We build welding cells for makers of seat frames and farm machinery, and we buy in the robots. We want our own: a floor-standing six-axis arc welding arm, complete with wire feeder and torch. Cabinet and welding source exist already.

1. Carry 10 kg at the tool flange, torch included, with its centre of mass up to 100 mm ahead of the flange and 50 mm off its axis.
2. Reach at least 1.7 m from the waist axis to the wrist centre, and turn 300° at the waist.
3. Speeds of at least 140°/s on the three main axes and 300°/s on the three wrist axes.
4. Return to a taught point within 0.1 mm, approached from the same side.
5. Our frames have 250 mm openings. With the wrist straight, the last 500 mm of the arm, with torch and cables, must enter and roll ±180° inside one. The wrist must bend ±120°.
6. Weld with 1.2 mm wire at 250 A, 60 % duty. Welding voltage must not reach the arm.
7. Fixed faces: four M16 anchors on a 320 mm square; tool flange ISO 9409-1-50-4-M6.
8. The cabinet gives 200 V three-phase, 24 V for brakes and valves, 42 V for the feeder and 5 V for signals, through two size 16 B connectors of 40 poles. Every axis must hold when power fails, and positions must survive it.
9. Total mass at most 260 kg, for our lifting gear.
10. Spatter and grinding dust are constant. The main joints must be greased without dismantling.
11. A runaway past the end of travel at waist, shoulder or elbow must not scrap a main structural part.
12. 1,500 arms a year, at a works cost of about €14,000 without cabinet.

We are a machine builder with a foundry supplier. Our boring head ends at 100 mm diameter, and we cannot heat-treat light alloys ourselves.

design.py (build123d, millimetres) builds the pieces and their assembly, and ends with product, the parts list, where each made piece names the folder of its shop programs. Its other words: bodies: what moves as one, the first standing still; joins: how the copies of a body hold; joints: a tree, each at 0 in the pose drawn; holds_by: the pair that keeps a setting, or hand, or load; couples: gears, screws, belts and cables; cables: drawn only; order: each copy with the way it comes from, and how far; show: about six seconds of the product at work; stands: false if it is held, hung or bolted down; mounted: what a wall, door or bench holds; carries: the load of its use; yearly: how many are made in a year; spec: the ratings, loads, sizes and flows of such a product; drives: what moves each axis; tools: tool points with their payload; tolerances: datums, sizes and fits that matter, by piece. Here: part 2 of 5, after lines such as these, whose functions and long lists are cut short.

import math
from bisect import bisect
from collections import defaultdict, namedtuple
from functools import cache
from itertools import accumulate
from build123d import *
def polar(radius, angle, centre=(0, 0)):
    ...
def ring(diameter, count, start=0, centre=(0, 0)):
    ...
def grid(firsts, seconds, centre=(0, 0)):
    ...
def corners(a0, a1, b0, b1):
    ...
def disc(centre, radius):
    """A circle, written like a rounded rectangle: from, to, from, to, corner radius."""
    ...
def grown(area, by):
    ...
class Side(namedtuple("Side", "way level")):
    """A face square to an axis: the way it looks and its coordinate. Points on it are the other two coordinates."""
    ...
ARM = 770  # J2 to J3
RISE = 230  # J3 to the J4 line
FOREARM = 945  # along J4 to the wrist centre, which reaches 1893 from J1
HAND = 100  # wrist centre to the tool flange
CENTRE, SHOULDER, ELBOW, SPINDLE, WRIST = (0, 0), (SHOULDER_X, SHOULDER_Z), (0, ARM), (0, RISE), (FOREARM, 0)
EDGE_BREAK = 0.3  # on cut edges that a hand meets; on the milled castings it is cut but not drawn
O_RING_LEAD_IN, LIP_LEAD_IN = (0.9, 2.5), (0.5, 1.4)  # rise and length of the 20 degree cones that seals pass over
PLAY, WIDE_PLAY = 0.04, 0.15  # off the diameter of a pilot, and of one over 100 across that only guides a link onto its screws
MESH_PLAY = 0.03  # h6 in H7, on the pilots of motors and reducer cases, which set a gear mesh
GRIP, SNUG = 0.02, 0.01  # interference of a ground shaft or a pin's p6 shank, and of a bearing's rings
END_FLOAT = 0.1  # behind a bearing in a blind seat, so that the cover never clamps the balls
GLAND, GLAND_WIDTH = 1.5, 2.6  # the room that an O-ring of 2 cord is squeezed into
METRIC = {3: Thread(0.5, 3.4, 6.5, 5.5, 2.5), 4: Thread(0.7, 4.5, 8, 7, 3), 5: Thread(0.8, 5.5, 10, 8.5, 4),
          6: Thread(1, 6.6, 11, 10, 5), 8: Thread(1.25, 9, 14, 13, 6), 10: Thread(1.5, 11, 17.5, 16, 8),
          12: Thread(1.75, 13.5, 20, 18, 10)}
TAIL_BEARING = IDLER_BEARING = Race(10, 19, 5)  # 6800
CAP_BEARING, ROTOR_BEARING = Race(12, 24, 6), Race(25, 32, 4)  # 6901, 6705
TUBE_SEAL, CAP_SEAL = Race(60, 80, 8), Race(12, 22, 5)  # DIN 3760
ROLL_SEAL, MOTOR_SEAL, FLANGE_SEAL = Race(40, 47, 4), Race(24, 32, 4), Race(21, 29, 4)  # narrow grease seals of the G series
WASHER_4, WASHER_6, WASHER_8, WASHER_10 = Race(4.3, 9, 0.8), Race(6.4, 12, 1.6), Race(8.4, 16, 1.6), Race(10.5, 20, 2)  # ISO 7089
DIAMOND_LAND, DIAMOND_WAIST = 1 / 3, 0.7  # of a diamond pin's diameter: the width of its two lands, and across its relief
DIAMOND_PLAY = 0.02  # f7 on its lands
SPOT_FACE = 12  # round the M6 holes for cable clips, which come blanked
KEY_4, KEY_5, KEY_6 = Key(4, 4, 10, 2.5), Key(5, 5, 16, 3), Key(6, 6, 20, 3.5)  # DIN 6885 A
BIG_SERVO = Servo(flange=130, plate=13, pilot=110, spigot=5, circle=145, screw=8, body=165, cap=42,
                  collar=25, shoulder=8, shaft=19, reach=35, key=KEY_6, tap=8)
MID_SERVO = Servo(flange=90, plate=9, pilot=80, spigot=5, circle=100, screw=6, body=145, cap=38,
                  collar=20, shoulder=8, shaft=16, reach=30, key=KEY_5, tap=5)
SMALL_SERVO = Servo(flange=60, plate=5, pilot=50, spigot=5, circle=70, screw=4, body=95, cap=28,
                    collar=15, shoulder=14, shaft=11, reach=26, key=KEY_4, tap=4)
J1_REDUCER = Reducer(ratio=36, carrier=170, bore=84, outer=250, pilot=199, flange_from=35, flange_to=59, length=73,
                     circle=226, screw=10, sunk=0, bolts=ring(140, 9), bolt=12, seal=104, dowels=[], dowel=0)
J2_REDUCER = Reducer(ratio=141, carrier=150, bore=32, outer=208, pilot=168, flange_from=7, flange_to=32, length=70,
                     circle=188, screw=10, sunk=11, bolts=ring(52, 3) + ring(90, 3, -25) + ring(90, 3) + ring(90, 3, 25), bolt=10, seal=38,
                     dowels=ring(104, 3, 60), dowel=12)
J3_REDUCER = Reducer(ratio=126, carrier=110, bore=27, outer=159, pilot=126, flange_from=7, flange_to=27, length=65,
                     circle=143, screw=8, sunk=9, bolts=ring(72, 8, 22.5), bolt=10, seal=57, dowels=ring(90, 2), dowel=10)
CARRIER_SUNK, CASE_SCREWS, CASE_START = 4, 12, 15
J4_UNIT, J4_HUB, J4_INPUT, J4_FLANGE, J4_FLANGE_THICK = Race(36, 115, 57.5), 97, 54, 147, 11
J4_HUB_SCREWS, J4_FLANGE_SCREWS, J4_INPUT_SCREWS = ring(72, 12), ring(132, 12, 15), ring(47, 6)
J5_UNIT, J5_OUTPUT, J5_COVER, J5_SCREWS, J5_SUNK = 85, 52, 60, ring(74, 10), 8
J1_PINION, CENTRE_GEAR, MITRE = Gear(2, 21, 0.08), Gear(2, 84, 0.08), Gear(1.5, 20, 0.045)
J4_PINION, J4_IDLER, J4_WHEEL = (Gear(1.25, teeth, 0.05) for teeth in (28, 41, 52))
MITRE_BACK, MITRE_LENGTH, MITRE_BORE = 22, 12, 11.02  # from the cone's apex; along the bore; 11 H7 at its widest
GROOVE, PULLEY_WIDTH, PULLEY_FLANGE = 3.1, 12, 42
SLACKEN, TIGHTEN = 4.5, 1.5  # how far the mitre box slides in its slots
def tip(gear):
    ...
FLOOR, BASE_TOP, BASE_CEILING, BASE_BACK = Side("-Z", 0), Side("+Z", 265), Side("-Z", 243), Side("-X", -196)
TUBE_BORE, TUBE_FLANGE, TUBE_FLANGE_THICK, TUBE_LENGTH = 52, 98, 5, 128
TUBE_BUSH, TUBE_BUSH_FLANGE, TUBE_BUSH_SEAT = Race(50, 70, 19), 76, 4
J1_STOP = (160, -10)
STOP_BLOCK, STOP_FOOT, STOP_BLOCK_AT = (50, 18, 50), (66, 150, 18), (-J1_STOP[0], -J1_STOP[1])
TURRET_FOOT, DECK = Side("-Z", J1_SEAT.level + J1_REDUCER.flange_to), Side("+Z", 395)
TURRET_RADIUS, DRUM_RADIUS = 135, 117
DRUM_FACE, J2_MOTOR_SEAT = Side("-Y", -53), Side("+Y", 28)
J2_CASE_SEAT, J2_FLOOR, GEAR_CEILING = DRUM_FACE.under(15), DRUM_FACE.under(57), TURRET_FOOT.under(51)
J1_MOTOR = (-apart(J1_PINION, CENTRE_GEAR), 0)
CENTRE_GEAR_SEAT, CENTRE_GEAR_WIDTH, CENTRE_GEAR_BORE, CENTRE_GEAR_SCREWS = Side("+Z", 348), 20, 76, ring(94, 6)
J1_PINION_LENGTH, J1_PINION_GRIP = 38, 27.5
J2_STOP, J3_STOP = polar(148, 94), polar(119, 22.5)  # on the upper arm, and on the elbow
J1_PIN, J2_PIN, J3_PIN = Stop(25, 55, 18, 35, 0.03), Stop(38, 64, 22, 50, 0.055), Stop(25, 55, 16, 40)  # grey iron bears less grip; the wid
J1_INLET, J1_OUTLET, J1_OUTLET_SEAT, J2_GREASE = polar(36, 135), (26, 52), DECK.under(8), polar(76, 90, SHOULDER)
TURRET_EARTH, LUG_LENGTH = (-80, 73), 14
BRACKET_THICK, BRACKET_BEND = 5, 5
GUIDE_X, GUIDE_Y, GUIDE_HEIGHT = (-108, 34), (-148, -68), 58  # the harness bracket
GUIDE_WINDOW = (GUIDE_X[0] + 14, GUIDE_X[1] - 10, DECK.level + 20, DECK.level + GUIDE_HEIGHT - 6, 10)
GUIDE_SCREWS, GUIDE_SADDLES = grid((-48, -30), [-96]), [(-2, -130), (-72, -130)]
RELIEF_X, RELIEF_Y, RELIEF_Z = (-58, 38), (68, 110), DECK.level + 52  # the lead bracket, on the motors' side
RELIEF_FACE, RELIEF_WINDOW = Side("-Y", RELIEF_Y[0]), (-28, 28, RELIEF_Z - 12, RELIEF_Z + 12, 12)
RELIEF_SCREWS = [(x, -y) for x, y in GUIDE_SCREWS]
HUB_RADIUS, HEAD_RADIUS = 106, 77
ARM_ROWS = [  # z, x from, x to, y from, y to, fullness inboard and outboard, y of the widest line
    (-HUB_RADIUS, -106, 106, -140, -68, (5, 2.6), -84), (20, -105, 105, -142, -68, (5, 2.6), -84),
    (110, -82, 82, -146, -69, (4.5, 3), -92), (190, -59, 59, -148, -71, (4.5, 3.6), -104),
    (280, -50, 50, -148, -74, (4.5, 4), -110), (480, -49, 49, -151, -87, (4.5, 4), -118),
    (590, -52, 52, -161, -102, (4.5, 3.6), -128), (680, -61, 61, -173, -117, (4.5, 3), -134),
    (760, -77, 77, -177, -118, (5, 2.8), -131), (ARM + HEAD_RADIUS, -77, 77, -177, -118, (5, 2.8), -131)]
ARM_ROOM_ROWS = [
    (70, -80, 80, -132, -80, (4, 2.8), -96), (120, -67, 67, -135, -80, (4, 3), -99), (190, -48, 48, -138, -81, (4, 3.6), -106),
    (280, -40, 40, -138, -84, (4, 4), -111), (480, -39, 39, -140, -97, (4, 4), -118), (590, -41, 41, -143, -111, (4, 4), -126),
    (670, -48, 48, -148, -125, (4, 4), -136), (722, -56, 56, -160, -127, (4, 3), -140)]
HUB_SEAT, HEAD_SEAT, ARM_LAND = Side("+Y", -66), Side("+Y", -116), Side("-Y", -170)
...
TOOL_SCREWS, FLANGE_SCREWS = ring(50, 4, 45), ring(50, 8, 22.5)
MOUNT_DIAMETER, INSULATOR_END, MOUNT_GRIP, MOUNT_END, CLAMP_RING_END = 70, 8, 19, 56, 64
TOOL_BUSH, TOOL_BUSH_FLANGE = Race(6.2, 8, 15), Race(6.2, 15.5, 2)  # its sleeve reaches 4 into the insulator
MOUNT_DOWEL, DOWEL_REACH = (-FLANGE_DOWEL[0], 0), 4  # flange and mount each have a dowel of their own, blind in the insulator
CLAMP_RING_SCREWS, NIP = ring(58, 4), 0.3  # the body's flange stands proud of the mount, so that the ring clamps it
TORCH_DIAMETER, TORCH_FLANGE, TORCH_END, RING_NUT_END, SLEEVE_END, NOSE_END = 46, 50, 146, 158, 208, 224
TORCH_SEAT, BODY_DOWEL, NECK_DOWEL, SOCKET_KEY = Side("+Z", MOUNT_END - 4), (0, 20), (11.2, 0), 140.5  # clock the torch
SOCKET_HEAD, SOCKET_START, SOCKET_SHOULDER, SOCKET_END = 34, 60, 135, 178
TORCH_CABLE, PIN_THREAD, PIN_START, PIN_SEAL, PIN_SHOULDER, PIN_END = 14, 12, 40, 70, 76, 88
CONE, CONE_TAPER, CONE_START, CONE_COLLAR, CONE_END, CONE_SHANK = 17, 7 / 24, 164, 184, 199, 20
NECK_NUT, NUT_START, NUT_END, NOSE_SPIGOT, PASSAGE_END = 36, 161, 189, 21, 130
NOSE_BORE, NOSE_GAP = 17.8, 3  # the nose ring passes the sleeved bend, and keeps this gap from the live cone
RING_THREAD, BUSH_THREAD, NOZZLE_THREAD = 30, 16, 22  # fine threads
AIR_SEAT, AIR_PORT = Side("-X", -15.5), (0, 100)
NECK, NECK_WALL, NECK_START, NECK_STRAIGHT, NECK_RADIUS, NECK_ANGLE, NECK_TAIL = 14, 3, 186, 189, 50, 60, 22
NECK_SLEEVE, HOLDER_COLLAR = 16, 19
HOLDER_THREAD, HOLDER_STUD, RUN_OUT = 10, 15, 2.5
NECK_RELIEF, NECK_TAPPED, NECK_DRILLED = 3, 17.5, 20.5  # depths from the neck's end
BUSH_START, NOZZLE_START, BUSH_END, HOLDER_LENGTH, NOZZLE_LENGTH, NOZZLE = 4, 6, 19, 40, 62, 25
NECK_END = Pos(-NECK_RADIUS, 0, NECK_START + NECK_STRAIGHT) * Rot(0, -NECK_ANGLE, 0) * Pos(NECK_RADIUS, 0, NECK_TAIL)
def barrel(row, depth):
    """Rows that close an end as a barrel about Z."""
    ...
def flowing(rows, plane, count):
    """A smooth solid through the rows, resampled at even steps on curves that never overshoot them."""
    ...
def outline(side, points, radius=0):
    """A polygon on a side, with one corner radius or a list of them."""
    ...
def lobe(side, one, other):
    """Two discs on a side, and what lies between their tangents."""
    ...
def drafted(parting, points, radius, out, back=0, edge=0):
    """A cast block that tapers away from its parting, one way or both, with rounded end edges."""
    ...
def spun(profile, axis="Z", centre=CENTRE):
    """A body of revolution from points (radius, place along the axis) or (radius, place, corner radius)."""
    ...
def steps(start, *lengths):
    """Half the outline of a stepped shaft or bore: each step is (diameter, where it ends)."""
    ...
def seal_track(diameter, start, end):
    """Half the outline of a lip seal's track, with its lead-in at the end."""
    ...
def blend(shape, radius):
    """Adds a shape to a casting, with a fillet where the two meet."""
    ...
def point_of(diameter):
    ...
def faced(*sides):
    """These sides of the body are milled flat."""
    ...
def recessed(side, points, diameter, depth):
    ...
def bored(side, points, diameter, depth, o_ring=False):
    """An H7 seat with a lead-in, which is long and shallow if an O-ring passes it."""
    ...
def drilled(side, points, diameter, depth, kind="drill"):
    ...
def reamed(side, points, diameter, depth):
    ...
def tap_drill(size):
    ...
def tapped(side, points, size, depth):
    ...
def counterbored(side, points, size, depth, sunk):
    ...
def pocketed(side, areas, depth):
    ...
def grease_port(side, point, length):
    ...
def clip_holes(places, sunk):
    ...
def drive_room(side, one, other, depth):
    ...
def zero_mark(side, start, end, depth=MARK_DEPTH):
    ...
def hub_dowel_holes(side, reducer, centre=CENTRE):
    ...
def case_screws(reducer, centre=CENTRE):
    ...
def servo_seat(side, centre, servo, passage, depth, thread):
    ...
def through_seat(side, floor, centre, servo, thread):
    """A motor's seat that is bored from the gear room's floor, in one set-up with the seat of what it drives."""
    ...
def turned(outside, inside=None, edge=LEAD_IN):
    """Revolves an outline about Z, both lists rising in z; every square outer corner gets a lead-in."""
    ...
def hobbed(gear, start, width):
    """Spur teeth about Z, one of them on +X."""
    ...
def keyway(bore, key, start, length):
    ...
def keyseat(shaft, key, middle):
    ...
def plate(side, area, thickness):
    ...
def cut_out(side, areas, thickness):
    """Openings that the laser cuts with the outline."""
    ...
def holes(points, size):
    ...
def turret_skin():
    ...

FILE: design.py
def make_turret():
    with BuildPart() as turret:
        add(turret_skin())
        faced(TURRET_FOOT, DECK, DRUM_FACE, J2_MOTOR_SEAT)
        # waist
        bored(TURRET_FOOT, [CENTRE], J1_REDUCER.pilot, 16, o_ring=True)
        recessed(TURRET_FOOT.under(16), [CENTRE], tip(CENTRE_GEAR) + 8, GEAR_CEILING.level - TURRET_FOOT.level - 16)
        bored(GEAR_CEILING, [CENTRE], TUBE_SEAL.outer, TUBE_SEAL.width)
        recessed(GEAR_CEILING.under(TUBE_SEAL.width), [CENTRE], TUBE_BUSH_FLANGE + 0.5, TUBE_BUSH_SEAT)
        bored(GEAR_CEILING.under(TUBE_SEAL.width + TUBE_BUSH_SEAT), [CENTRE], TUBE_BUSH.outer, 16)
        tapped(TURRET_FOOT, case_screws(J1_REDUCER), J1_REDUCER.screw, 19)
        bored(TURRET_FOOT, [J1_STOP], J1_PIN.shank, J1_PIN.depth)
        zero_mark(TURRET_FOOT, *grid((-2, 10), [0], STOP_BLOCK_AT))
        servo_seat(DECK, J1_MOTOR, BIG_SERVO, tip(J1_PINION) + 4, 48, 14)
        tapped(DECK, GUIDE_SCREWS + RELIEF_SCREWS, 8, 14)
        tapped(DECK, [TURRET_EARTH], 4, 9)
        recessed(J1_OUTLET_SEAT.under(-3), [J1_OUTLET], SPOT_FACE, 3)
        grease_port(J1_OUTLET_SEAT, J1_OUTLET, 17)
        # shoulder
        recessed(DRUM_FACE, [SHOULDER], J2_REDUCER.outer + 2, J2_CASE_SEAT.level - DRUM_FACE.level)
        bored(J2_CASE_SEAT, [SHOULDER], J2_REDUCER.pilot, J2_FLOOR.level - J2_CASE_SEAT.level, o_ring=True)
        tapped(J2_CASE_SEAT, case_screws(J2_REDUCER, SHOULDER), J2_REDUCER.screw, 19)
        zero_mark(DRUM_FACE, *grid((DRUM_RADIUS - 13, DRUM_RADIUS), [0], SHOULDER))
        through_seat(J2_MOTOR_SEAT, J2_FLOOR, SHOULDER, BIG_SERVO, 14)
        grease_port(J2_MOTOR_SEAT, J2_GREASE, 25)
    return turret.part


def make_tube_bush():  # turns with the turret and carries the leads over the standing tube's rim
    bore, outer, length = TUBE_BUSH
    with BuildPart() as bush:
        turned(steps(0, (TUBE_BUSH_FLANGE, TUBE_BUSH_SEAT), (outer + 0.1, length)),
               steps(0, (TUBE_SEAL.bore + 2, 6), (bore, length - 9)) + [(bore / 2 + 2, length - 4), (bore / 2 + 6, length)], 1)
    return bush.part


def make_centre_gear():
    with BuildPart() as gear:
        turned(steps(0, (tip(CENTRE_GEAR), CENTRE_GEAR_WIDTH)), steps(0, (CENTRE_GEAR_BORE, CENTRE_GEAR_WIDTH)))
        counterbored(Side("+Z", CENTRE_GEAR_WIDTH), CENTRE_GEAR_SCREWS, 6, CENTRE_GEAR_WIDTH, 8)
        hobbed(CENTRE_GEAR, 0, CENTRE_GEAR_WIDTH)
    return gear.part


def make_waist_pinion():
    with BuildPart() as pinion:
        turned(steps(0, (tip(J1_PINION), J1_PINION_LENGTH)), steps(0, (BIG_SERVO.shaft, J1_PINION_GRIP), (26, J1_PINION_LENGTH)))
        hobbed(J1_PINION, 0, J1_PINION_LENGTH)
        keyway(BIG_SERVO.shaft, BIG_SERVO.key, 0, J1_PINION_GRIP)
    return pinion.part


def make_harness_bracket():
    (x0, x1), (y0, y1), z, t = GUIDE_X, GUIDE_Y, DECK.level, BRACKET_THICK
    with BuildPart() as bracket:
        angle = [(y0, z), (y1, z), (y1, z + GUIDE_HEIGHT), (y1 - t, z + GUIDE_HEIGHT), (y1 - t, z + t), (y0, z + t)]
        extrude(outline(Side("+X", x0), angle, [0, BRACKET_BEND + t, 0, 0, BRACKET_BEND, 0]), amount=x1 - x0)
        cut_out(Side("+Y", y1), [GUIDE_WINDOW], t)
        cut_out(DECK.under(-t), holes(GUIDE_SCREWS, 8), t)
        tapped(DECK.under(-t), [p for saddle in GUIDE_SADDLES for p in grid(LAND_HOLES, [0], saddle)], 5, t + 2)
    return bracket.part


def make_lead_bracket():  # its clamp takes the twist of J1 off the plugs of both main motors and off the earth lug
    (x0, x1), (y0, y1), z, t, top = RELIEF_X, RELIEF_Y, DECK.level, BRACKET_THICK, RELIEF_Z + 20
    with BuildPart() as bracket:
        angle = [(y1, z), (y0, z), (y0, top), (y0 + t, top), (y0 + t, z + t), (y1, z + t)]
        extrude(outline(Side("+X", x0), angle, [0, BRACKET_BEND + t, 0, 0, BRACKET_BEND, 0]), amount=x1 - x0)
        cut_out(RELIEF_FACE, [RELIEF_WINDOW], t)
        cut_out(DECK.under(-t), holes(RELIEF_SCREWS, 8), t)
    return bracket.part


# ================================================================ upper arm
ALONG_ARM = Plane((0, 0, 0), x_dir=(0, 0, 1), z_dir=(0, 1, 0))


@cache
def arm_skin():
    rows = barrel(ARM_ROWS[0], HUB_RADIUS) + ARM_ROWS[1:-1] + barrel(ARM_ROWS[-1], -HEAD_RADIUS)[::-1]
    hub, head = HUB_SEAT.level, HEAD_SEAT.level
    with BuildPart() as skin:
        add(flowing(rows, ALONG_ARM, 40))
        blend(drafted(Side("+X", 0), corners(ARM_LAND.level - 20, -128, *LAND_Z), 6, LAND_HALF, LAND_HALF, 3), 4)
        blend(spun([(0, hub - 20), (97, hub - 20), (94, hub + 10), (0, hub + 10)], "Y"), 2)
        blend(spun([(0, hub - 14), (45, hub - 14), (43, hub + 10), (0, hub + 10)], "Y", (0, J2_STOP[1])), 2)
        blend(spun([(0, head - 16), (69, head - 16), (67, head), (0, head)], "Y", ELBOW), 2)
        split(bisect_by=HUB_SEAT.plane(), keep=Keep.BOTTOM)
        split(bisect_by=ARM_LAND.plane(), keep=Keep.BOTTOM)
    return skin.part


@cache
def arm_room():
    with BuildPart() as room:
        add(flowing(ARM_ROOM_ROWS, ALONG_ARM, 18))
        add(spun([(62, -84, 4), (92, -84, 5), (92, -102, 5), (62, -122, 4)], "Y"))
        pillar = [(0, HUB_SEAT.level), (36, HUB_SEAT.level), (32, ARM_LAND.level), (0, ARM_LAND.level)]  # ties the stop's seat to both walls
        add(spun(pillar, "Y", J2_STOP), mode=Mode.SUBTRACT)
        for hole in CORE_HOLES:
            add(spun([(0, ARM_LAND.level - 10), (15, ARM_LAND.level - 10), (15, -125), (0, -125)], "Y", hole))
    return room.part


def make_upper_arm():
    with BuildPart() as arm:
        add(arm_skin())
        add(arm_room(), mode=Mode.SUBTRACT)
        faced(HUB_SEAT, HEAD_SEAT, ARM_LAND)
        # shoulder hub
        bored(HUB_SEAT, [CENTRE], J2_REDUCER.carrier, CARRIER_SUNK)
        recessed(J2_SEAT, [CENTRE], 24, 26)
        recessed(J2_SEAT, [CENTRE], J2_REDUCER.seal, GLAND)
        recessed(HUB_BOLT_SEAT.under(-39), [CENTRE], HUB_RECESS, 39)
        drilled(J2_SEAT, J2_REDUCER.bolts, METRIC[J2_REDUCER.bolt].clearance, 37)
        hub_dowel_holes(J2_SEAT, J2_REDUCER)
        grease_port(HUB_BOLT_SEAT, CENTRE, 11)
        bored(HUB_SEAT, [J2_STOP], J2_PIN.shank, J2_PIN.depth)
        zero_mark(HUB_SEAT, (HUB_RADIUS - 18, 0), (HUB_RADIUS - 6, 0))
        # elbow hub
        head_bolts = [(x, ARM + z) for x, z in J3_REDUCER.bolts]
        bored(HEAD_SEAT, [ELBOW], J3_REDUCER.carrier, CARRIER_SUNK)
        recessed(J3_SEAT, [ELBOW], HEAD_ROOM, HEAD_ROOM_DEPTH)
        recessed(J3_SEAT, [ELBOW], J3_REDUCER.seal, GLAND)
        recessed(ARM_LAND, head_bolts, WASHER_10.outer + 1, HEAD_BOLT_SEAT.level - ARM_LAND.level)
        drilled(J3_SEAT, head_bolts, METRIC[J3_REDUCER.bolt].clearance, 42)
        hub_dowel_holes(J3_SEAT, J3_REDUCER, ELBOW)
        grease_port(ARM_LAND, ELBOW, 16)
        zero_mark(HEAD_SEAT, (8 - HEAD_RADIUS, ARM), (16 - HEAD_RADIUS, ARM))
        # harness channel
        pocketed(ARM_LAND, [CHANNEL], CHANNEL_DEPTH)
        tapped(ARM_LAND, COVER_SCREWS + grid(LAND_HOLES, SADDLE_Z + BAR_Z), 5, 13)
    return arm.part


def make_cable_cover():
    with BuildPart() as cover:
        plate(ARM_LAND, (-LAND_HALF, LAND_HALF, *COVER_Z, 4), COVER_THICK)
        cut_out(ARM_LAND.under(-COVER_THICK), holes(COVER_SCREWS, 5), COVER_THICK)
    return cover.part


def make_lead_shield():  # over the bare leads between cover and saddle
    (near, far), half = SHIELD, LAND_HALF
    with BuildPart() as shield:
        flank = [(half, near), (half, far - 7), (half - 7, far)]
        extrude(outline(Side("+Z", 0), flank + [(-x, y) for x, y in flank[::-1]], 2), amount=COVER_THICK)
        cut_out(FLOOR, holes(grid(LAND_HOLES, [0]), 5) + [(-20, 20, y - 3, y + 3, 3) for y in SHIELD_SLOTS], COVER_THICK)
    return shield.part


def make_clamp_bar():
    with BuildPart() as bar:
        plate(ARM_LAND, (HOSE_X - 36, LAND_HALF, -CLAMP_WIDTH / 2, CLAMP_WIDTH / 2, 4), BAR_THICK)
        cut_out(ARM_LAND.under(-BAR_THICK), holes(grid(LAND_HOLES, [0]), 5), BAR_THICK)
        tapped(ARM_LAND.under(-BAR_THICK), grid(LAND_HOLES, [0], (HOSE_X, 0)), 6, BAR_THICK + 2)
    return bar.part


# ================================================================ elbow
def case_outline(side):
    return outline(side, corners(-CASE_HALF, CASE_HALF, CASE_BOTTOM, RISE + CASE_HALF), [55, 55, 78, 78])


@cache
def gear_case():
    with BuildPart() as case:
        extrude(case_outline(CASE_FRONT.back()), amount=CASE_FRONT.level - CASE_BACK.level)
        fillet(faces().sort_by(Axis.X)[0].edges(), 16)
        split(bisect_by=CASE_TOP.plane(), keep=Keep.BOTTOM)
    return case.part


@cache
def elbow_skin():
    face, back = ELBOW_FACE.level, J3_MOTOR_SEAT.level
    web = [(-10, -60), (52, -68), (152, 4), (152, 146), (94, 146), (94, 100), (60, 80), (-10, 78)]
    with BuildPart() as skin:
        add(drafted(J3_MOTOR_SEAT.under(14).back(), web, 22, 46, edge=14))
        blend(gear_case(), 5)
        blend(spun([(0, face), (ELBOW_RADIUS - 2, face), (ELBOW_RADIUS, back, 6), (0, back)], "Y"), 6)
        blend(drafted(Side("-Y", -60), corners(120, 142, 70, 185), 10, 33, edge=8), 4)
        blend(spun([(0, face), (26, face), (28, -70), (0, -70)], "Y", J3_STOP), 2)
    return skin.part


@cache
def elbow_room():  # the bay of the J4 motor and the hollow beside it
    with BuildPart() as room:
        extrude(outline(J4_MOTOR_SEAT.under(-3), corners(-40, 120, 40, J4_MOTOR[1] + 43), 8), amount=60)
        fillet(faces().sort_by(Axis.X)[-1].edges(), 3)
        add(drafted(Side("-Y", 0), corners(86, 112, 92, 172), 8, 68, edge=6))
    return room.part


def make_elbow_housing():
    y, z = J4_MOTOR
    with BuildPart() as housing:
        add(elbow_skin())
        add(elbow_room(), mode=Mode.SUBTRACT)
        faced(ELBOW_FACE, J3_MOTOR_SEAT, CASE_FRONT, CASE_BACK, CASE_TOP)
        # elbow drive
        recessed(ELBOW_FACE, [CENTRE], J3_REDUCER.outer + 2, J3_CASE_SEAT.level - ELBOW_FACE.level)
        bored(J3_CASE_SEAT, [CENTRE], J3_REDUCER.pilot, J3_FLOOR.level - J3_CASE_SEAT.level, o_ring=True)
        tapped(J3_CASE_SEAT, case_screws(J3_REDUCER), J3_REDUCER.screw, 16)
        bored(ELBOW_FACE, [J3_STOP], J3_PIN.shank, J3_PIN.depth)
        zero_mark(ELBOW_FACE, (-ELBOW_RADIUS, 0), (8 - ELBOW_RADIUS, 0))
        through_seat(J3_MOTOR_SEAT, J3_FLOOR, CENTRE, MID_SERVO, 13)
        grease_port(J3_MOTOR_SEAT, J3_GREASE, 25)
        tapped(J3_MOTOR_SEAT, [ELBOW_EARTH], 4, 9)
        # roll drive
        drive_room(CASE_FRONT, disc(SPINDLE, 42), disc(J4_MOTOR, 28), CASE_FRONT.level - CASE_FLOOR.level)
        bored(CASE_FLOOR, [SPINDLE], ROLL_SEAL.outer, ROLL_SEAL.width)
        recessed(CASE_FLOOR.under(ROLL_SEAL.width), [SPINDLE], ROLL_SEAL.bore + 2, 3)
        bored(CASE_FLOOR, [IDLER], STUD_FOOT, STUD_DEPTH)
        recessed(J4_PORT_SEAT.under(-3), [J4_INLET, J4_OUTLET], SPOT_FACE, 3)
        grease_port(J4_PORT_SEAT, J4_INLET, 38.5)
        grease_port(J4_PORT_SEAT, J4_OUTLET, 23)
        tapped(CASE_FRONT, PLATE_SCREWS, 5, 15)
        drilled(CASE_FRONT, COLLAR_SCREWS, METRIC[6].clearance, CASE_FRONT.level - COLLAR_SCREW_SEAT.level)
        reamed(CASE_FRONT, COLLAR_DOWELS, COLLAR_PIN[0], COLLAR_PIN_SUNK + 1)
        recessed(CASE_BACK, COLLAR_SCREWS, METRIC[6].counterbore, COLLAR_SCREW_SEAT.level - CASE_BACK.level)
        recessed(CASE_BACK, [SPINDLE], 90, GUARD_SEAT.level - CASE_BACK.level)
        bored(GUARD_SEAT, [SPINDLE], GUARD.outer, CASE_FLOOR.level - ROLL_SEAL.width - GUARD_SEAT.level)
        pocketed(J4_MOTOR_SEAT.under(-4), [(y - 34, CASE_HALF + 14, z - 34, z + 34, 11)], 4)
        through_seat(J4_MOTOR_SEAT, CASE_FLOOR, J4_MOTOR, SMALL_SERVO, 8.5)
        # feeder and terminal block
        tapped(CASE_BACK, MOUNT_SCREWS, 8, 18)
        tapped(CASE_TOP, BLOCK_SCREWS, 6, 12)
        clip_holes(ELBOW_CLIP_HOLES, 9)
    return housing.part


@cache
def collar_skin():
    with BuildPart() as skin:
        extrude(case_outline(CASE_FRONT), amount=COLLAR_PLATE.level - CASE_FRONT.level + 1.8, taper=3)
        fillet(faces().sort_by(Axis.X)[-1].edges(), 2)
        blend(drafted(CASE_FRONT, ring(COLLAR_ACROSS + 4, 8, 22.5, SPINDLE), 14, COLLAR_FRONT.level - CASE_FRONT.level, edge=3), 3)
    return skin.part

def make_collar():
    with BuildPart() as collar:
        add(collar_skin())
        faced(CASE_FRONT.back(), COLLAR_FRONT)
        heads = Side("+X", ROOT_X - J4_FLANGE_THICK - 6)
        recessed(COLLAR_FRONT, [SPINDLE], J4_FLANGE + 2, COLLAR_FRONT.level - heads.level)
        recessed(heads, [SPINDLE], J4_UNIT.outer + 2, heads.level - COLLAR_PLATE.level)
        bored(COLLAR_PLATE, [SPINDLE], J4_HUB, COLLAR_PLATE.level - J4_SEAT.level)
        recessed(J4_SEAT, [SPINDLE], J4_INPUT + 4, J4_SEAT.level - CASE_FRONT.level + 0.5)
        zero_mark(COLLAR_FRONT, *grid([0], (J4_FLANGE / 2, CASE_HALF), SPINDLE), 4)
        recessed(COLLAR_PLATE.under(-2), PLATE_SCREWS, METRIC[5].counterbore, 2)
        y, z = ELBOW_SADDLE
        pocketed(COLLAR_PLATE.under(-2), [(y - 17, y + 17, z - 42, z + 34, 5.5)], 2)
        tapped(COLLAR_PLATE, grid([0], LAND_HOLES, ELBOW_SADDLE), 5, 7.5)
        drilled(CASE_FRONT.back(), PLATE_SCREWS + [(y, RISE + z) for y, z in J4_HUB_SCREWS], METRIC[5].clearance, 13)
        tapped(CASE_FRONT.back(), COLLAR_SCREWS, 6, 12)
        reamed(CASE_FRONT.back(), COLLAR_DOWELS, COLLAR_PIN[0], COLLAR_PIN[1] - COLLAR_PIN_SUNK + 1)
    return collar.part


def make_roll_gear():  # z is the elbow's x; its sleeve runs in the seal that keeps the grease from the leads
    back, end = WHEEL_BACK.level, J4_INPUT_X + 3
    with BuildPart() as gear:
        turned(seal_track(ROLL_SEAL.bore, back, back - WHEEL_SLEEVE) + steps(back, (tip(J4_WHEEL), back + WHEEL_WIDTH), (J4_INPUT + 6, end)),
               steps(back - WHEEL_SLEEVE, (J4_UNIT.bore, J4_INPUT_X), (J4_INPUT, end)))
        drilled(WHEEL_BACK, J4_INPUT_SCREWS, METRIC[3].clearance, J4_INPUT_X - back)
        hobbed(J4_WHEEL, back, WHEEL_WIDTH)
    return gear.part


def make_idler_gear():
    with BuildPart() as gear:
        turned(steps(0, (tip(J4_IDLER), IDLER_WIDTH)), steps(0, (IDLER_BEARING.outer - 2, IDLER_LIP), (IDLER_BEARING.outer - SNUG, IDLER_WIDTH)), 0.3)
        hobbed(J4_IDLER, 0, IDLER_WIDTH)
    return gear.part


def make_roll_pinion():
    with BuildPart() as pinion:
        turned(steps(0, (tip(J4_PINION), J4_PINION_LENGTH)), steps(0, (SMALL_SERVO.shaft, J4_PINION_LENGTH)))
        hobbed(J4_PINION, 0, J4_PINION_LENGTH)
        keyway(SMALL_SERVO.shaft, SMALL_SERVO.key, 0, J4_PINION_LENGTH)
    return pinion.part


def make_idler_stud():  # z is the elbow's x; it ends short, so that its washer clamps the inner rings
    end = IDLER_X + IDLER_WIDTH - 0.3
    with BuildPart() as post:
        turned(steps(CASE_FLOOR.level - STUD_DEPTH, (STUD_FOOT + 2 * GRIP, IDLER_X + IDLER_LIP), (IDLER_BEARING.bore - SNUG, end)), edge=0.3)
        tapped(Side("+Z", end), [CENTRE], 4, 9)
    return post.part


def make_guard_tube():  # keeps the leads off the J4 reducer's hollow input
    with BuildPart() as guard:
        turned(steps(-4, (GUARD.outer + 5, 0), (GUARD.outer - PLAY, GUARD.width)), [(GUARD.bore / 2 + 2, -4), *steps(0, (GUARD.bore, GUARD.width))])
    return guard.part


def make_feeder_bracket():
    x, y, t = CASE_BACK.level, BRACKET_SEAT.level, BRACKET_THICK
    with BuildPart() as bracket:
        angle = [(x, -FEEDER_HALF), (x, y + t), (FEEDER_X[0], y + t), (FEEDER_X[0], y), (x - t, y), (x - t, -FEEDER_HALF)]
        extrude(outline(Side("+Z", RISE - FEEDER_HALF), angle, [0, BRACKET_BEND + t, 0, 0, BRACKET_BEND, 0]), amount=2 * FEEDER_HALF)
        cut_out(CASE_BACK.under(-t), [disc(SPINDLE, 28), *holes(MOUNT_SCREWS, 8)], t)
        cut_out(BRACKET_SEAT.under(-t), [disc(FEEDER_MOTOR, 35), LEAD_WINDOW, *[disc(p, FEEDER_BUSH.outer / 2 + 0.15) for p in FEEDER_SCREWS]], t)
    return bracket.part


def make_feeder_pad():
    x, z = FEEDER_MOTOR
    with BuildPart() as pad:
        plate(FEEDER_SEAT, (x - 57, x + 57, z - 45, z + 45, 6), FEEDER_PAD)
        recessed(BRACKET_SEAT, [FEEDER_MOTOR], 61, FEEDER_PAD + 0.5)
        recessed(BRACKET_SEAT, FEEDER_SCREWS, FEEDER_BUSH.outer + 0.3, FEEDER_PAD + 0.5)
    return pad.part


# ================================================================ forearm
def make_forearm_root():  # z is the forearm's x
    web, front, rim = SEAM_X - SEAM_FLANGE, COLLAR_FRONT.level, SEAM_DIAMETER / 2 + 1
    with BuildPart() as root:
        turned(steps(ROOT_X, (J4_FLANGE, front), (ROOT_DIAMETER, TAPER_X)) + [(rim, SEAM_X - EDGE_BREAK), (rim - EDGE_BREAK, SEAM_X)]
               + steps(SEAM_X, (SEAM_PILOT - PLAY, SEAM_X + 5)),
               steps(ROOT_X, (J4_UNIT.outer, J4_SEAT.level + J4_UNIT.width + 1.5), (92, web), (SEAM_PILOT - 10, SEAM_X + 5)))
        tapped(Side("-Z", ROOT_X), J4_FLANGE_SCREWS, 5, 10.5)
        drilled(Side("+Z", SEAM_X), SEAM_SCREWS, METRIC[6].clearance, SEAM_FLANGE)
        zero_mark(Side("+Y", J4_FLANGE / 2), (0, front - 3), (0, front + 1), 4)
        clip_holes(ROOT_CLIP_HOLES, 5)
    return root.part


def dee(x, radius, depth, corner, centre=0):
    """The forearm's section: half round toward +y, square with rounded corners toward the cheek."""
    with BuildSketch(Plane.YZ.offset(x)) as sketch:
        with BuildLine():
            FilletPolyline((centre, radius), (-depth, radius), (-depth, -radius), (centre, -radius), radius=corner)
            ThreePointArc((centre, -radius), (centre + radius, 0), (centre, radius))
        make_face()
    return sketch.sketch


@cache
def forearm_skin():
    seam, depth, inside = SEAM_DIAMETER / 2, -CHEEK_FACE.level, CHEEK_INSIDE.level
    start, waist, end = (SEAM_X, seam, seam, seam - 1), (FLARE_X[0], seam - 3, seam - 3, seam - 4), (FLARE_X[1] + 10, FORE_HALF, depth + 6, 5)
    before, after = ([a + (b - a) * FLARE_BLEND / abs(row[0] - waist[0]) for a, b in zip(waist, row)] for row in (start, end))
    eased, flat = [(a + 2 * b + c) / 4 for a, b, c in zip(before, waist, after)], dee(*end)
    seat = FOREARM_CLIP_SEAT.level
    spot = [(0, seat), (SPOT_FACE / 2, seat), (SPOT_FACE / 2 + 1, FORE_HALF), (0, FORE_HALF)]  # a cast flat, on which the drill starts square
    with BuildPart() as skin:
        for rows in ((start, before), (before, eased, after), (after, end)):
            loft([dee(*row) for row in rows], ruled=len(rows) == 2)
        run = Vector(TUBE_END - FLARE_X[1] - 10, -FORE_FALL, 0)
        extrude(flat, amount=run.length, dir=run.normalized())
        stair = [(TUBE_END, -depth), (FOREARM, -depth), (FOREARM, inside), (STEP_END, inside), (STEP_END, STEP_Y), (TUBE_END, STEP_Y)]
        extrude(outline(Side("+Z", 0), stair, [0, 0, 0, 0, 6, 0]), amount=FORE_HALF, both=True)
        add(spun([(0, -depth), (FORE_HALF, -depth), (FORE_HALF, inside), (0, inside)], "Y", WRIST))
        split(bisect_by=CHEEK_FACE.plane(), keep=Keep.BOTTOM)
        add(spun(spot, "Z", FOREARM_CLIP), mode=Mode.SUBTRACT)
    return skin.part


@cache
def forearm_room():
    bore, half, depth = SEAM_DIAMETER / 2 - FORE_WALL - 1, FORE_HALF - FORE_WALL, -CHEEK_FACE.level - 15
    with BuildPart() as room:
        loft([dee(SEAM_X + 24, bore, bore, bore - 1), dee(FLARE_X[0] + 2, bore - 2, bore - 2, bore - 3),
              dee(FLARE_X[1], half, depth, 8), dee(TUBE_END - 8, half, depth, 8, 1 - FORE_FALL)], ruled=True)
        add(spun([(0, SEAM_X - 10), *steps(SEAM_X - 10, (SEAM_PILOT - 8, SEAM_X + 30), (CONDUIT + 2, TUBE_END + 10)), (0, TUBE_END + 10)], "X"))
        extrude(lobe(Side("+X", TUBE_END - 20), disc(CENTRE, CONDUIT / 2 - 2), disc(LEAD_NOTCH_AT, LEAD_NOTCH / 2)), amount=28)
        extrude(outline(CHEEK_FACE.under(20), corners(FLARE_X[1] + 20, TUBE_END - 14, -29, 29), 10), amount=30)
        add(spun([(0, FORE_HALF - 20), (8, FORE_HALF - 20, 3), (10, FORE_HALF), (0, FORE_HALF)], "Z", FOREARM_CLIP), mode=Mode.SUBTRACT)
    return room.part


def make_forearm():
    face, half = CHEEK_FACE, MOTOR_ROOM_HALF
    with BuildPart() as forearm:
        add(forearm_skin())
        add(forearm_room(), mode=Mode.SUBTRACT)
        faced(face, CHEEK_INSIDE, FORE_BACK)
        bored(FORE_BACK, [CENTRE], SEAM_PILOT, 6)
        tapped(FORE_BACK, SEAM_SCREWS, 6, 15)
        # motor room, belt room and the seat of the J5 reducer
        pocketed(face, [(*MOTOR_ROOM, -half, half, 8.5)], J5_MOTOR[0] + 31 - face.level)
        pocketed(face, [(EAR_X[0] - 4, EAR_X[1] + 6, -EAR_HALF - 0.5, EAR_HALF + 0.5, 3.2)], EAR_SEAT.level - face.level)
        tapped(EAR_SEAT, EAR_SCREWS, 4, 9)
        drive_room(face, disc(WRIST, BELT_ROOM), disc(J5_MITRE, BELT_ROOM), CHEEK_FLOOR.level - face.level)
        recessed(face, [WRIST], J5_COVER + 2, J5_SEAT.level - face.level + 1)
        bored(CHEEK_INSIDE, [WRIST], J5_UNIT, CHEEK_INSIDE.level - J5_SEAT.level)
        tapped(J5_SEAT, [(FOREARM + x, z) for x, z in J5_SCREWS], 4, 8.5)
        zero_mark(CHEEK_INSIDE, *grid([0], (J5_UNIT / 2, FORE_HALF), WRIST))
        tapped(face, MOTOR_LID_SCREWS + GEAR_LID_SCREWS, 4, 9)
        tapped(FOREARM_CLIP_SEAT, [FOREARM_CLIP], 6, 9)
        tapped(STEP_FACE, [STEP_CLIP], 4, 9)
    return forearm.part


def make_gear_cover():
    with BuildPart() as cover:
        nose = FORE_HALF - 0.5
        extrude(outline(CHEEK_FACE, corners(LID_JOINT, FOREARM + FORE_HALF, -FORE_HALF, FORE_HALF), [5, nose, nose, 5]), amount=LID_THICK)
        chamfer(faces().sort_by(Axis.Y)[0].edges(), LID_BEVEL)
        counterbored(LID_FACE, GEAR_LID_SCREWS, 4, LID_THICK, LID_SUNK)
        drive_room(CHEEK_FACE.back(), disc(WRIST, BELT_ROOM), disc(J5_MITRE, BELT_ROOM), CHEEK_FACE.level - PULLEY_SEAT.level + PULLEY_WIDTH + 1)
    return cover.part


def make_motor_cover():
    with BuildPart() as cover:
        extrude(outline(CHEEK_FACE, corners(FLARE_X[1], LID_JOINT - LID_GAP, -FORE_HALF, FORE_HALF), [12, 5, 5, 12]), amount=LID_THICK)
        chamfer(faces().sort_by(Axis.Y)[0].edges(), LID_BEVEL)
        counterbored(LID_FACE, MOTOR_LID_SCREWS, 4, LID_THICK, LID_SUNK)
        pocketed(CHEEK_FACE.back(), [(FLARE_X[1] + 20, LID_JOINT - 10, -30, 30, 10)], 5)
    return cover.part


def make_mitre_box():  # one block locates the motor and the mitre shaft, and slides to tension the bend belt
    back, (ear, front), half, top = J5_MOTOR_SEAT.level, EAR_X, MOTOR_ROOM_HALF - 0.2, CHEEK_FLOOR
    flank, floor = [(back, half), (ear, half), (ear, EAR_HALF), (front, EAR_HALF)], MITRE_SEAT.under(MITRE_SHIM.width)
    with BuildPart() as box:
        plate(top.back(), (back, front, -half, half, 3), J5_MOTOR[0] + SMALL_SERVO.flange / 2 - top.level)
        extrude(outline(top.back(), flank + [(x, -z) for x, z in flank[::-1]], 3), amount=EAR_SEAT.level - top.level)
        for x, z in EAR_SCREWS:
            pocketed(top, [grown((x - SLACKEN, x + TIGHTEN, z, z, 0), METRIC[4].clearance / 2)], EAR_SEAT.level - top.level)
        recessed(top, [J5_MITRE], CAP.outer + 1, CAP.width)
        bored(top.under(CAP.width), [J5_MITRE], CAP_PILOT, floor.level - top.level - CAP.width)
        tapped(top.under(CAP.width), [(J5_MITRE[0] + x, z) for x, z in CAP_SCREWS], 3, 7)
        bored(floor, [J5_MITRE], TAIL_BEARING.outer, TAIL_BEARING.width)
        recessed(floor.under(TAIL_BEARING.width), [J5_MITRE], TAIL_BEARING.outer - 3, 0.4)
        servo_seat(J5_MOTOR_SEAT, J5_MOTOR, SMALL_SERVO, tip(MITRE), 30, 8.5)
    return box.part


def make_mitre_cap():  # z = 0 on the box
    with BuildPart() as cap:
        turned(steps(-CAP_BEARING.width, (CAP_PILOT - PLAY, 0), (CAP.outer, CAP.width)),
               steps(-CAP_BEARING.width, (CAP_BEARING.outer, END_FLOAT), (CAP.bore, CAP.width)), 0.3)
        counterbored(Side("+Z", CAP.width), CAP_SCREWS, 3, CAP.width, 3.5)
    return cap.part


def make_mitre_shaft():  # z = 0 at the back of its gear
    pulley, hub = MITRE_SEAT.level - PULLEY_SEAT.level, MITRE_LENGTH - 1
    shoulder = MITRE_SEAT.level - CHEEK_FLOOR.level - CAP.width - CAP_BEARING.width
    with BuildPart() as shaft:
        turned(steps(-MITRE_SHIM.width - TAIL_BEARING.width, (TAIL_BEARING.bore + SNUG, 0), (MITRE_BORE + GRIP, hub), (14, shoulder),
                     (CAP_BEARING.bore + SNUG, pulley), (SMALL_SERVO.shaft - SNUG, pulley + PULLEY_WIDTH)), edge=0.15)
        for middle in (hub / 2, pulley + PULLEY_WIDTH / 2):
            keyseat(SMALL_SERVO.shaft, KEY_4, middle)
    return shaft.part


# ================================================================ wrist
@cache
def wrist_skin():
    back, front, seat, face = RING_BACK.level, RING_FRONT.level, DISC_SEAT.level, DISC_FACE.level
    with BuildPart() as skin:
        add(drafted(Side("+Z", 0), [(17, seat - 10), (front - 2, seat - 10), (front - 2, -22), (47, -22), (17, -38)], 5, 23, 23, 3))
        blend(spun([(0, back), (27, back), (RING_RADIUS, back + 14, 5), (RING_RADIUS, front), (0, front)], "X"), 5)
        blend(spun([(0, seat - 20), (DISC_RADIUS, seat - 20), (DISC_RADIUS, face - 3, 4), (0, face)], "Y"), 4)
        add(drafted(Side("+Z", 0), corners(back - 8, back + 17, -21.5, -5.5), 3, 31.5, 31.5, 2).split(RING_BACK.plane(), Keep.BOTTOM))
        split(bisect_by=DISC_SEAT.plane(), keep=Keep.BOTTOM)
    return skin.part


def make_wrist_body():
    with BuildPart() as wrist:
        add(wrist_skin())
        faced(DISC_SEAT, RING_FRONT, RING_BACK)
        bored(DISC_SEAT, [CENTRE], J5_OUTPUT, DISC_PILOT)
        reamed(DISC_SEAT.under(DISC_PILOT), [DISC_DOWEL], 4, 5.5)
        drilled(DISC_SEAT.under(DISC_PILOT), DISC_SCREWS, METRIC[5].clearance, 6)
        recessed(DISC_FACE, DISC_SCREWS, METRIC[5].counterbore, DISC_SUNK)
        recessed(DISC_FACE, [polar(5, 0, WRIST_EARTH)], 22, WRIST_EARTH_SUNK)
        tapped(DISC_FACE.under(WRIST_EARTH_SUNK), [WRIST_EARTH], 4, 7)
        recessed(DISC_FACE, [CENTRE], 38, DISC_FACE.level - DISC_CLIP_SEAT.level)
        tapped(DISC_CLIP_SEAT, [DISC_CLIP], 4, 11)
        # seats of stator housing, brake, encoder and rear bearing
        floor = Side("+X", STATOR_X - 0.5)
        bored(RING_FRONT, [CENTRE], CAN, RING_FRONT.level - floor.level)
        bored(floor, [CENTRE], J6_BRAKE.outer, floor.level - BRAKE_X)
        bored(Side("+X", BRAKE_X), [CENTRE], J6_ENCODER.outer, BRAKE_X - ENCODER_X)
        bored(Side("+X", ENCODER_X), [CENTRE], ROTOR_BEARING.outer, ENCODER_X - SPRING_X)
        recessed(Side("+X", SPRING_X), [CENTRE], WAVE_WASHER.bore, 3)
        tapped(RING_FRONT, J6_SCREWS, 3, 11)
        reamed(RING_FRONT, [CAN_DOWEL], 3, 8)
        for seat, points, end in ((READER_SEAT, READER_SCREWS, ENCODER_X), (BRAKE_SEAT, BRAKE_SCREWS, BRAKE_X)):
            counterbored(RING_BACK, points, 3, end - RING_BACK.level, seat.level - RING_BACK.level)
        for plug in J6_PLUGS:
            tapped(RING_BACK, [plug.place], plug.thread, 8.5)
            drilled(RING_BACK, [plug.place], tap_drill(plug.thread), BRAKE_X + 2 - RING_BACK.level)
        tapped(RING_BACK, LINER_SCREWS, 3, 9)
        zero_mark(DISC_SEAT, (0, DISC_RADIUS - 5), (0, DISC_RADIUS))
        zero_mark(Side("+Y", RING_RADIUS), (RING_FRONT.level - 6, 0), (RING_FRONT.level, 0))
    return wrist.part


def make_stator_housing():  # z is the wrist's x; carries stator and front bearing, and walls the reducer's grease off from them
    flange, end, shoulder = RING_FRONT.level, J6_UNIT_X + MOTOR_SEAL.width, FRONT_BEARING_X + ROTOR_BEARING.width
    with BuildPart() as housing:
        turned(steps(STATOR_X, (CAN - PLAY, flange), (J6_UNIT.outer, J6_UNIT_X), (CAN_SPIGOT - MESH_PLAY, end)),
               steps(STATOR_X, (J6_MOTOR.outer, STATOR_X + J6_MOTOR.width), (J6_MOTOR.outer - 3, FRONT_BEARING_X),
                     (ROTOR_BEARING.outer, shoulder), (BEARING_LIP, J6_UNIT_X), (MOTOR_SEAL.outer, end)), 0.3)
        drilled(Side("+Z", J6_UNIT_X), J6_SCREWS + [CAN_DOWEL], METRIC[3].clearance, J6_UNIT_X - flange)
    return housing.part


def make_rotor_shaft():  # z is the wrist's x; the brake disc slides on its flats
    hub, journal_end, generator = BRAKE_X + 4, FRONT_BEARING_X + ROTOR_BEARING.width, J6_UNIT_X + GENERATOR_Z
    nose = generator + GENERATOR.width
    with BuildPart() as shaft:
        turned(steps(REAR_BEARING_X, (ROTOR_BEARING.bore + SNUG, REAR_BEARING_X + ROTOR_BEARING.width),
                     (J6_ENCODER.bore - PLAY, ENCODER_X + J6_ENCODER.width), (J6_ENCODER.bore + 4, hub), (J6_BRAKE.bore - 0.1, STATOR_X),
                     (J6_MOTOR.bore - PLAY, STATOR_X + J6_MOTOR.width), (ROTOR_BEARING.bore + 2, FRONT_BEARING_X), (ROTOR_BEARING.bore + SNUG, journal_end))
               + seal_track(MOTOR_SEAL.bore, journal_end, generator) + steps(generator, (GENERATOR.bore + 2 * GRIP, nose))
               + seal_track(FLANGE_SEAL.bore, nose, nose + 5), steps(REAR_BEARING_X, (J6_BORE, nose + 5)), 0.3)
        spanner_flats(J6_BRAKE.bore, BRAKE_FLATS - 0.1, hub, STATOR_X)
    return shaft.part


def make_tool_flange():
    with BuildPart() as flange:
        start = -FLANGE.width - J6_OUTPUT.width
        turned(steps(start, (J6_OUTPUT.bore - PLAY, -FLANGE.width), (FLANGE.outer, 0)),
               steps(start, (FLANGE_SEAL.outer, start + FLANGE_SEAL.width), (FLANGE_SEAL.bore + 2, start + FLANGE_SEAL.width + 1.5),
                     (FLANGE.bore, FLANGE_FLOOR), (FLANGE_RECESS, 0)))
        counterbored(Side("+Z", 0), FLANGE_SCREWS, 3, FLANGE.width, 3.5)
        tapped(Side("+Z", 0), TOOL_SCREWS, 6, FLANGE.width + 2)
        reamed(Side("+Z", 0), [FLANGE_DOWEL], 6, FLANGE.width + 1)
        zero_mark(Side("+Z", 0), (FLANGE.outer / 2, 0), (FLANGE.outer / 2 + 2, 0), 4)
    return flange.part


def make_cable_liner():  # z is the wrist's x; seated in the wrist body and in the tool flange, it bridges the rotor shaft
    seat, end, bore = RING_BACK.level, HAND + FLANGE_FLOOR - 0.2, LINER.bore / 2
    face, mouth = Side("-Z", seat - LINER.width), seat - LINER.width - 4
    with BuildPart() as liner:
        turned(steps(mouth, (CONDUIT - 6, face.level), (LINER_FLANGE, seat), (WAVE_WASHER.bore - PLAY, SPRING_X - 0.5), (LINER.outer, end)),
               [(bore + 4, mouth), (bore + 1.2, mouth + 3), (bore, SPRING_X), (bore, end)], 0.3)
        drilled(face, LINER_SCREWS, METRIC[3].clearance, LINER.width)
        for plug in J6_PLUGS:
            recessed(face, [plug.place], plug.d + 2, LINER.width + 0.5)
    return liner.part


# ================================================================ torch
def make_insulator():  # a second barrier behind the torch body; no metal passes it but the bushed screws
    spigot = FLANGE_FLOOR + 0.5
    with BuildPart() as insulator:
        turned(steps(spigot, (FLANGE_RECESS - PLAY, 0), (MOUNT_DIAMETER, INSULATOR_END)),
               steps(spigot, (LINER.bore + 1, INSULATOR_END - 4), (FLANGE_RECESS, INSULATOR_END)))
        drilled(Side("+Z", INSULATOR_END), TOOL_SCREWS, TOOL_BUSH.outer + 0.2, INSULATOR_END)
        reamed(Side("-Z", 0), [FLANGE_DOWEL], 6, DOWEL_REACH + 0.7)
        reamed(Side("+Z", INSULATOR_END), [MOUNT_DOWEL], 6, DOWEL_REACH + 0.7)
    return insulator.part


def make_torch_mount():
    rim = Side("+Z", MOUNT_END - NIP)
    with BuildPart() as mount:
        turned(steps(INSULATOR_END - 3, (FLANGE_RECESS - PLAY, INSULATOR_END), (MOUNT_DIAMETER, rim.level)),
               steps(INSULATOR_END - 3, (24, TORCH_SEAT.level), (TORCH_FLANGE, rim.level)))
        recessed(rim, TOOL_SCREWS, TOOL_BUSH_FLANGE.outer + 0.5, rim.level - MOUNT_GRIP)
        tapped(rim, CLAMP_RING_SCREWS, 4, 10)
        reamed(TORCH_SEAT, [BODY_DOWEL], 3, 5.5)
        drilled(Side("-Z", INSULATOR_END), TOOL_SCREWS, TOOL_BUSH.outer + 0.2, MOUNT_GRIP - INSULATOR_END)
        reamed(Side("-Z", INSULATOR_END), [MOUNT_DOWEL], 6, 6.5)
    return mount.part


def make_clamp_ring():
    with BuildPart() as clamp:
        turned(steps(MOUNT_END, (MOUNT_DIAMETER, CLAMP_RING_END)), steps(MOUNT_END, (TORCH_DIAMETER + 0.4, CLAMP_RING_END)), 0.3)
        counterbored(Side("+Z", CLAMP_RING_END), CLAMP_RING_SCREWS, 4, CLAMP_RING_END - MOUNT_END, 4)
    return clamp.part


def make_torch_body():
    flank, start = Side("-X", -TORCH_DIAMETER / 2), TORCH_SEAT.level
    with BuildPart() as shell:
        turned(steps(start, (TORCH_FLANGE - PLAY, MOUNT_END), (TORCH_DIAMETER, TORCH_END)),
               steps(start, (SOCKET_HEAD, SOCKET_SHOULDER), (RING_THREAD + 0.2, TORCH_END)), 0.3)
        recessed(flank, [AIR_PORT], 16, 11)
        reamed(TORCH_SEAT.back(), [BODY_DOWEL], 3, 6)
        pocketed(Side("+Z", TORCH_END), [(RING_THREAD / 2 - 4, RING_THREAD / 2 + 4, -KEY_4.width / 2, KEY_4.width / 2, KEY_4.width / 2)],
                 TORCH_END - SOCKET_SHOULDER + 0.5)
    return shell.part


def on_cone(z):
    return (CONE + (z - SOCKET_END) * CONE_TAPER) / 2, z


def make_neck_socket():  # takes current, wire and gas from the torch cable's power pin to the neck
    bore, passage, floor = NECK - 2 * NECK_WALL, tap_drill(PIN_THREAD), CONE_START - GLAND
    seat, (rise, length) = TORCH_CABLE + 0.1, O_RING_LEAD_IN
    with BuildPart() as socket:
        turned(steps(SOCKET_START, (SOCKET_HEAD - PLAY, SOCKET_SHOULDER), (RING_THREAD, SOCKET_END)),
               [(seat / 2 + rise, SOCKET_START)] + steps(SOCKET_START + length, (seat, PIN_SHOULDER), (passage, PASSAGE_END))
               + steps(PASSAGE_END + point_of(passage - bore), (bore, floor)) + [on_cone(floor), on_cone(SOCKET_END)], 0.3)
        tapped(Side("-Z", PIN_SHOULDER), [CENTRE], PIN_THREAD, PIN_END - PIN_SHOULDER + 3)
        reamed(Side("+Z", SOCKET_END), [NECK_DOWEL], 3, 7)
        keyseat(RING_THREAD, KEY_4, SOCKET_KEY)
        recessed(AIR_SEAT.under(-2), [AIR_PORT], 12, 2)
        tapped(AIR_SEAT, [AIR_PORT], 6, 14)
    return socket.part


def spanner_flats(diameter, across, start, end):
    for way, level in (("+Y", diameter / 2), ("-Y", -diameter / 2)):
        pocketed(Side(way, level), [(-diameter / 2, diameter / 2, start - 6, end + 6, 5.5)], (diameter - across) / 2)


def make_ring_nut():
    with BuildPart() as nut:
        turned(steps(TORCH_END, (50, RING_NUT_END)), steps(TORCH_END, (RING_THREAD, RING_NUT_END)), 1)
        spanner_flats(50, 46, TORCH_END, RING_NUT_END)
    return nut.part


def make_neck_cone():  # centres the neck and carries the current; its collar stands off the socket so that the cone seats
    with BuildPart() as cone:
        turned([on_cone(CONE_START), on_cone(SOCKET_END + NIP)] + steps(SOCKET_END + NIP, (RING_THREAD - 2.2, CONE_COLLAR), (CONE_SHANK, CONE_END)),
               steps(CONE_START, (NECK - 2 * NECK_WALL, NECK_START), (NECK + 0.1, CONE_END)), 0.3)
        reamed(Side("-Z", SOCKET_END + NIP), [NECK_DOWEL], 3, 4.2)
    return cone.part


def make_neck_nut():  # a union nut, which draws the cone into the socket
    with BuildPart() as nut:
        turned(steps(NUT_START, (NECK_NUT, NUT_END)),
               steps(NUT_START, (RING_THREAD, SOCKET_END + 2)) + steps(SOCKET_END + 2.9, (RING_THREAD - 1.8, CONE_COLLAR), (CONE_SHANK + 0.2, NUT_END)), 0.3)
    return nut.part


def make_nose_sleeve():  # the neck nut's insulating grip
    start = RING_NUT_END + 0.5
    with BuildPart() as sleeve:
        turned(steps(start, (44, RING_NUT_END + 26)) + [(14, SLEEVE_END)],
               steps(start, (NECK_NUT + 0.1, NUT_END), (NOSE_SPIGOT, SLEEVE_END)))
    return sleeve.part


def make_nose_ring():  # takes the spanner; its spigot is glued into the sleeve once each has passed the neck's bend
    start = CONE_END + NOSE_GAP
    with BuildPart() as nose:
        turned(steps(start, (NOSE_SPIGOT - 0.1, SLEEVE_END), (27, NOSE_END)), steps(start, (NOSE_BORE, NOSE_END)))
        spanner_flats(27, 24, SLEEVE_END, NOSE_END)
    return nose.part


def along_neck(start, bore, outer):
    with BuildPart() as tube:
        with BuildLine(Plane.XZ) as path:
            shank = Line((0, start), (0, NECK_START + NECK_STRAIGHT))
            bow = JernArc(shank @ 1, (0, 1), NECK_RADIUS, NECK_ANGLE)
            Line(bow @ 1, bow @ 1 + (bow % 1) * NECK_TAIL)
        with BuildSketch(Plane.XY.offset(start)):
            Circle(outer / 2)
            Circle(bore / 2, mode=Mode.SUBTRACT)
        sweep(path=path.wire())
    return tube.part

def make_torch_neck():
    with BuildPart() as neck:
        add(along_neck(NECK_START, NECK - 2 * NECK_WALL, NECK))
        socket = steps(-NECK_DRILLED, (tap_drill(HOLDER_THREAD), -NECK_TAPPED), (HOLDER_THREAD, -NECK_RELIEF), (HOLDER_THREAD + 0.2, 0))
        with Locations(NECK_END):
            add(spun([(0, -NECK_DRILLED), *socket, (0, 0)]), mode=Mode.SUBTRACT)
    return neck.part


def make_tip_holder():  # its cross holes let the gas into the nozzle
    with BuildPart() as holder:
        turned(steps(-HOLDER_STUD, (HOLDER_THREAD, 0), (HOLDER_COLLAR, BUSH_START), (BUSH_THREAD, BUSH_END), (12, HOLDER_LENGTH)),
               steps(-HOLDER_STUD, (tap_drill(6), HOLDER_LENGTH)), 0.3)
        tapped(Side("+Z", HOLDER_LENGTH), [CENTRE], 6, 10)
        drilled(Side("+Y", 6), [(0, 22), (0, 27)], 2.5, 12)
        spanner_flats(HOLDER_COLLAR, 17, 0, BUSH_START)
    return holder.part


def make_gas_nozzle():
    with BuildPart() as nozzle:
        turned(steps(NOZZLE_START, (NOZZLE, 38)) + [(9, NOZZLE_LENGTH)],
               steps(NOZZLE_START, (NOZZLE_THREAD + 0.4, NOZZLE_START + RUN_OUT), (NOZZLE_THREAD, BUSH_END + RUN_OUT))
               + steps(BUSH_END + RUN_OUT + 0.6, (NOZZLE_THREAD - 1.2, 36)) + steps(NOZZLE_LENGTH - 4, (15, NOZZLE_LENGTH)), 0.3)
    return nozzle.part


# ================================================================ standard parts
def round_body(outside, inside=None):
    with BuildPart() as body:
        turned(outside, inside, 0.3)
    return body.part


def hexagon(across, start, length, mode=Mode.ADD):
    extrude(outline(Side("+Z", start), ring(across / math.cos(math.pi / 6), 6)), amount=length, mode=mode)


@cache
def make_screw(size, length):  # ISO 4762
    with BuildPart() as screw:
        add(spun([(0, -length), *steps(-length, (size, 0), (METRIC[size].head, 0.9 * size)),
                  (METRIC[size].head / 2 - 0.1 * size, size), (0, size)]))
        hexagon(METRIC[size].key, 0.45 * size, size, Mode.SUBTRACT)
    return screw.part


@cache
def make_set_screw(size):  # ISO 4026, 6 long
    with BuildPart() as screw:
        add(round_body(steps(-6, (size, 0))))
        hexagon(size / 2, -3, 3, Mode.SUBTRACT)
    return screw.part


@cache
def make_grease_nipple():  # DIN 71412 A, M6
    with BuildPart() as nipple:
        add(spun([(0, -5.5), (3, -5.5), (3, 3), (2.2, 5), (3.25, 7.5), (2, 10), (0, 10)]))
        hexagon(7, 0, 3)
    return nipple.part


def make_bulkhead_nipple():
    with BuildPart() as nipple:
        add(round_body(steps(-22, (10, 0)), steps(-22, (6, 0))))
        hexagon(13, 0, 4)
        add(up(4) * make_grease_nipple())
    return nipple.part


def make_tube_fitting():
    with BuildPart() as fitting:
        hexagon(10, 0, 14)
        add(round_body(steps(-TUBE_FLANGE_THICK, (6, 1))))
        drilled(Side("+Z", 14), [CENTRE], 3, 20)
    return fitting.part


@cache
def make_standoff(pillar):
    with BuildPart() as standoff:
        hexagon(pillar.across, 0, pillar.height)
        add(round_body(steps(-pillar.stud, (pillar.size, 1))))
        cut_out(Side("+Z", pillar.height), [disc(CENTRE, pillar.size / 2)], pillar.socket)
    return standoff.part


@cache
def make_dowel(diameter, length):
    return round_body(steps(0, (diameter, length)))


@cache
def make_diamond_pin(diameter, length, shank):  # beyond its round shank it bears along Y only, and gives way along X
    radius, land, waist = diameter / 2, DIAMOND_LAND * diameter / 2, DIAMOND_WAIST * diameter / 2
    relief = [(land, radius), (waist, 0), (land, -radius), (diameter, -radius), (diameter, radius)]
    with BuildPart() as pin:
        add(round_body(steps(0, (diameter + GRIP, shank), (diameter - DIAMOND_PLAY, length))))
        for way in (1, -1):
            extrude(outline(Side("+Z", shank), [(way * x, y) for x, y in relief]), amount=length - shank, mode=Mode.SUBTRACT)
    return pin.part


@cache
def make_ring(race):
    """A plain ring: washer, sleeve or magnet ring."""
    return round_body(steps(0, (race.outer, race.width)), steps(0, (race.bore, race.width)))


@cache
def make_key(key):
    with BuildPart() as bar:
        plate(Side("+X", 0), (-key.width / 2, key.width / 2, -key.length / 2, key.length / 2, key.width / 2), key.height)
    return bar.part


@cache
def make_o_ring(pilot):
    with BuildPart() as seal:
        Torus(pilot / 2 - 0.5, 1)
    return seal.part


def o_ring_groove(pilot, middle):
    add(spun(corners(pilot / 2 - GLAND, pilot / 2 + 0.1, middle - 1.4, middle + 1.4)), mode=Mode.SUBTRACT)


@cache
def make_lip_seal(race):  # open toward the grease at z = 0
    inner, outer, width = race.bore / 2, race.outer / 2, race.width
    lip = min(2, 0.4 * (outer - inner))
    shell = 0.8 * lip
    return spun([(outer, 0), (outer, width), (inner + 0.6, width), (inner, 2), (inner + 0.8, 1), (inner + lip, 1),
                 (inner + lip, width - shell), (outer - shell, width - shell), (outer - shell, 0)])
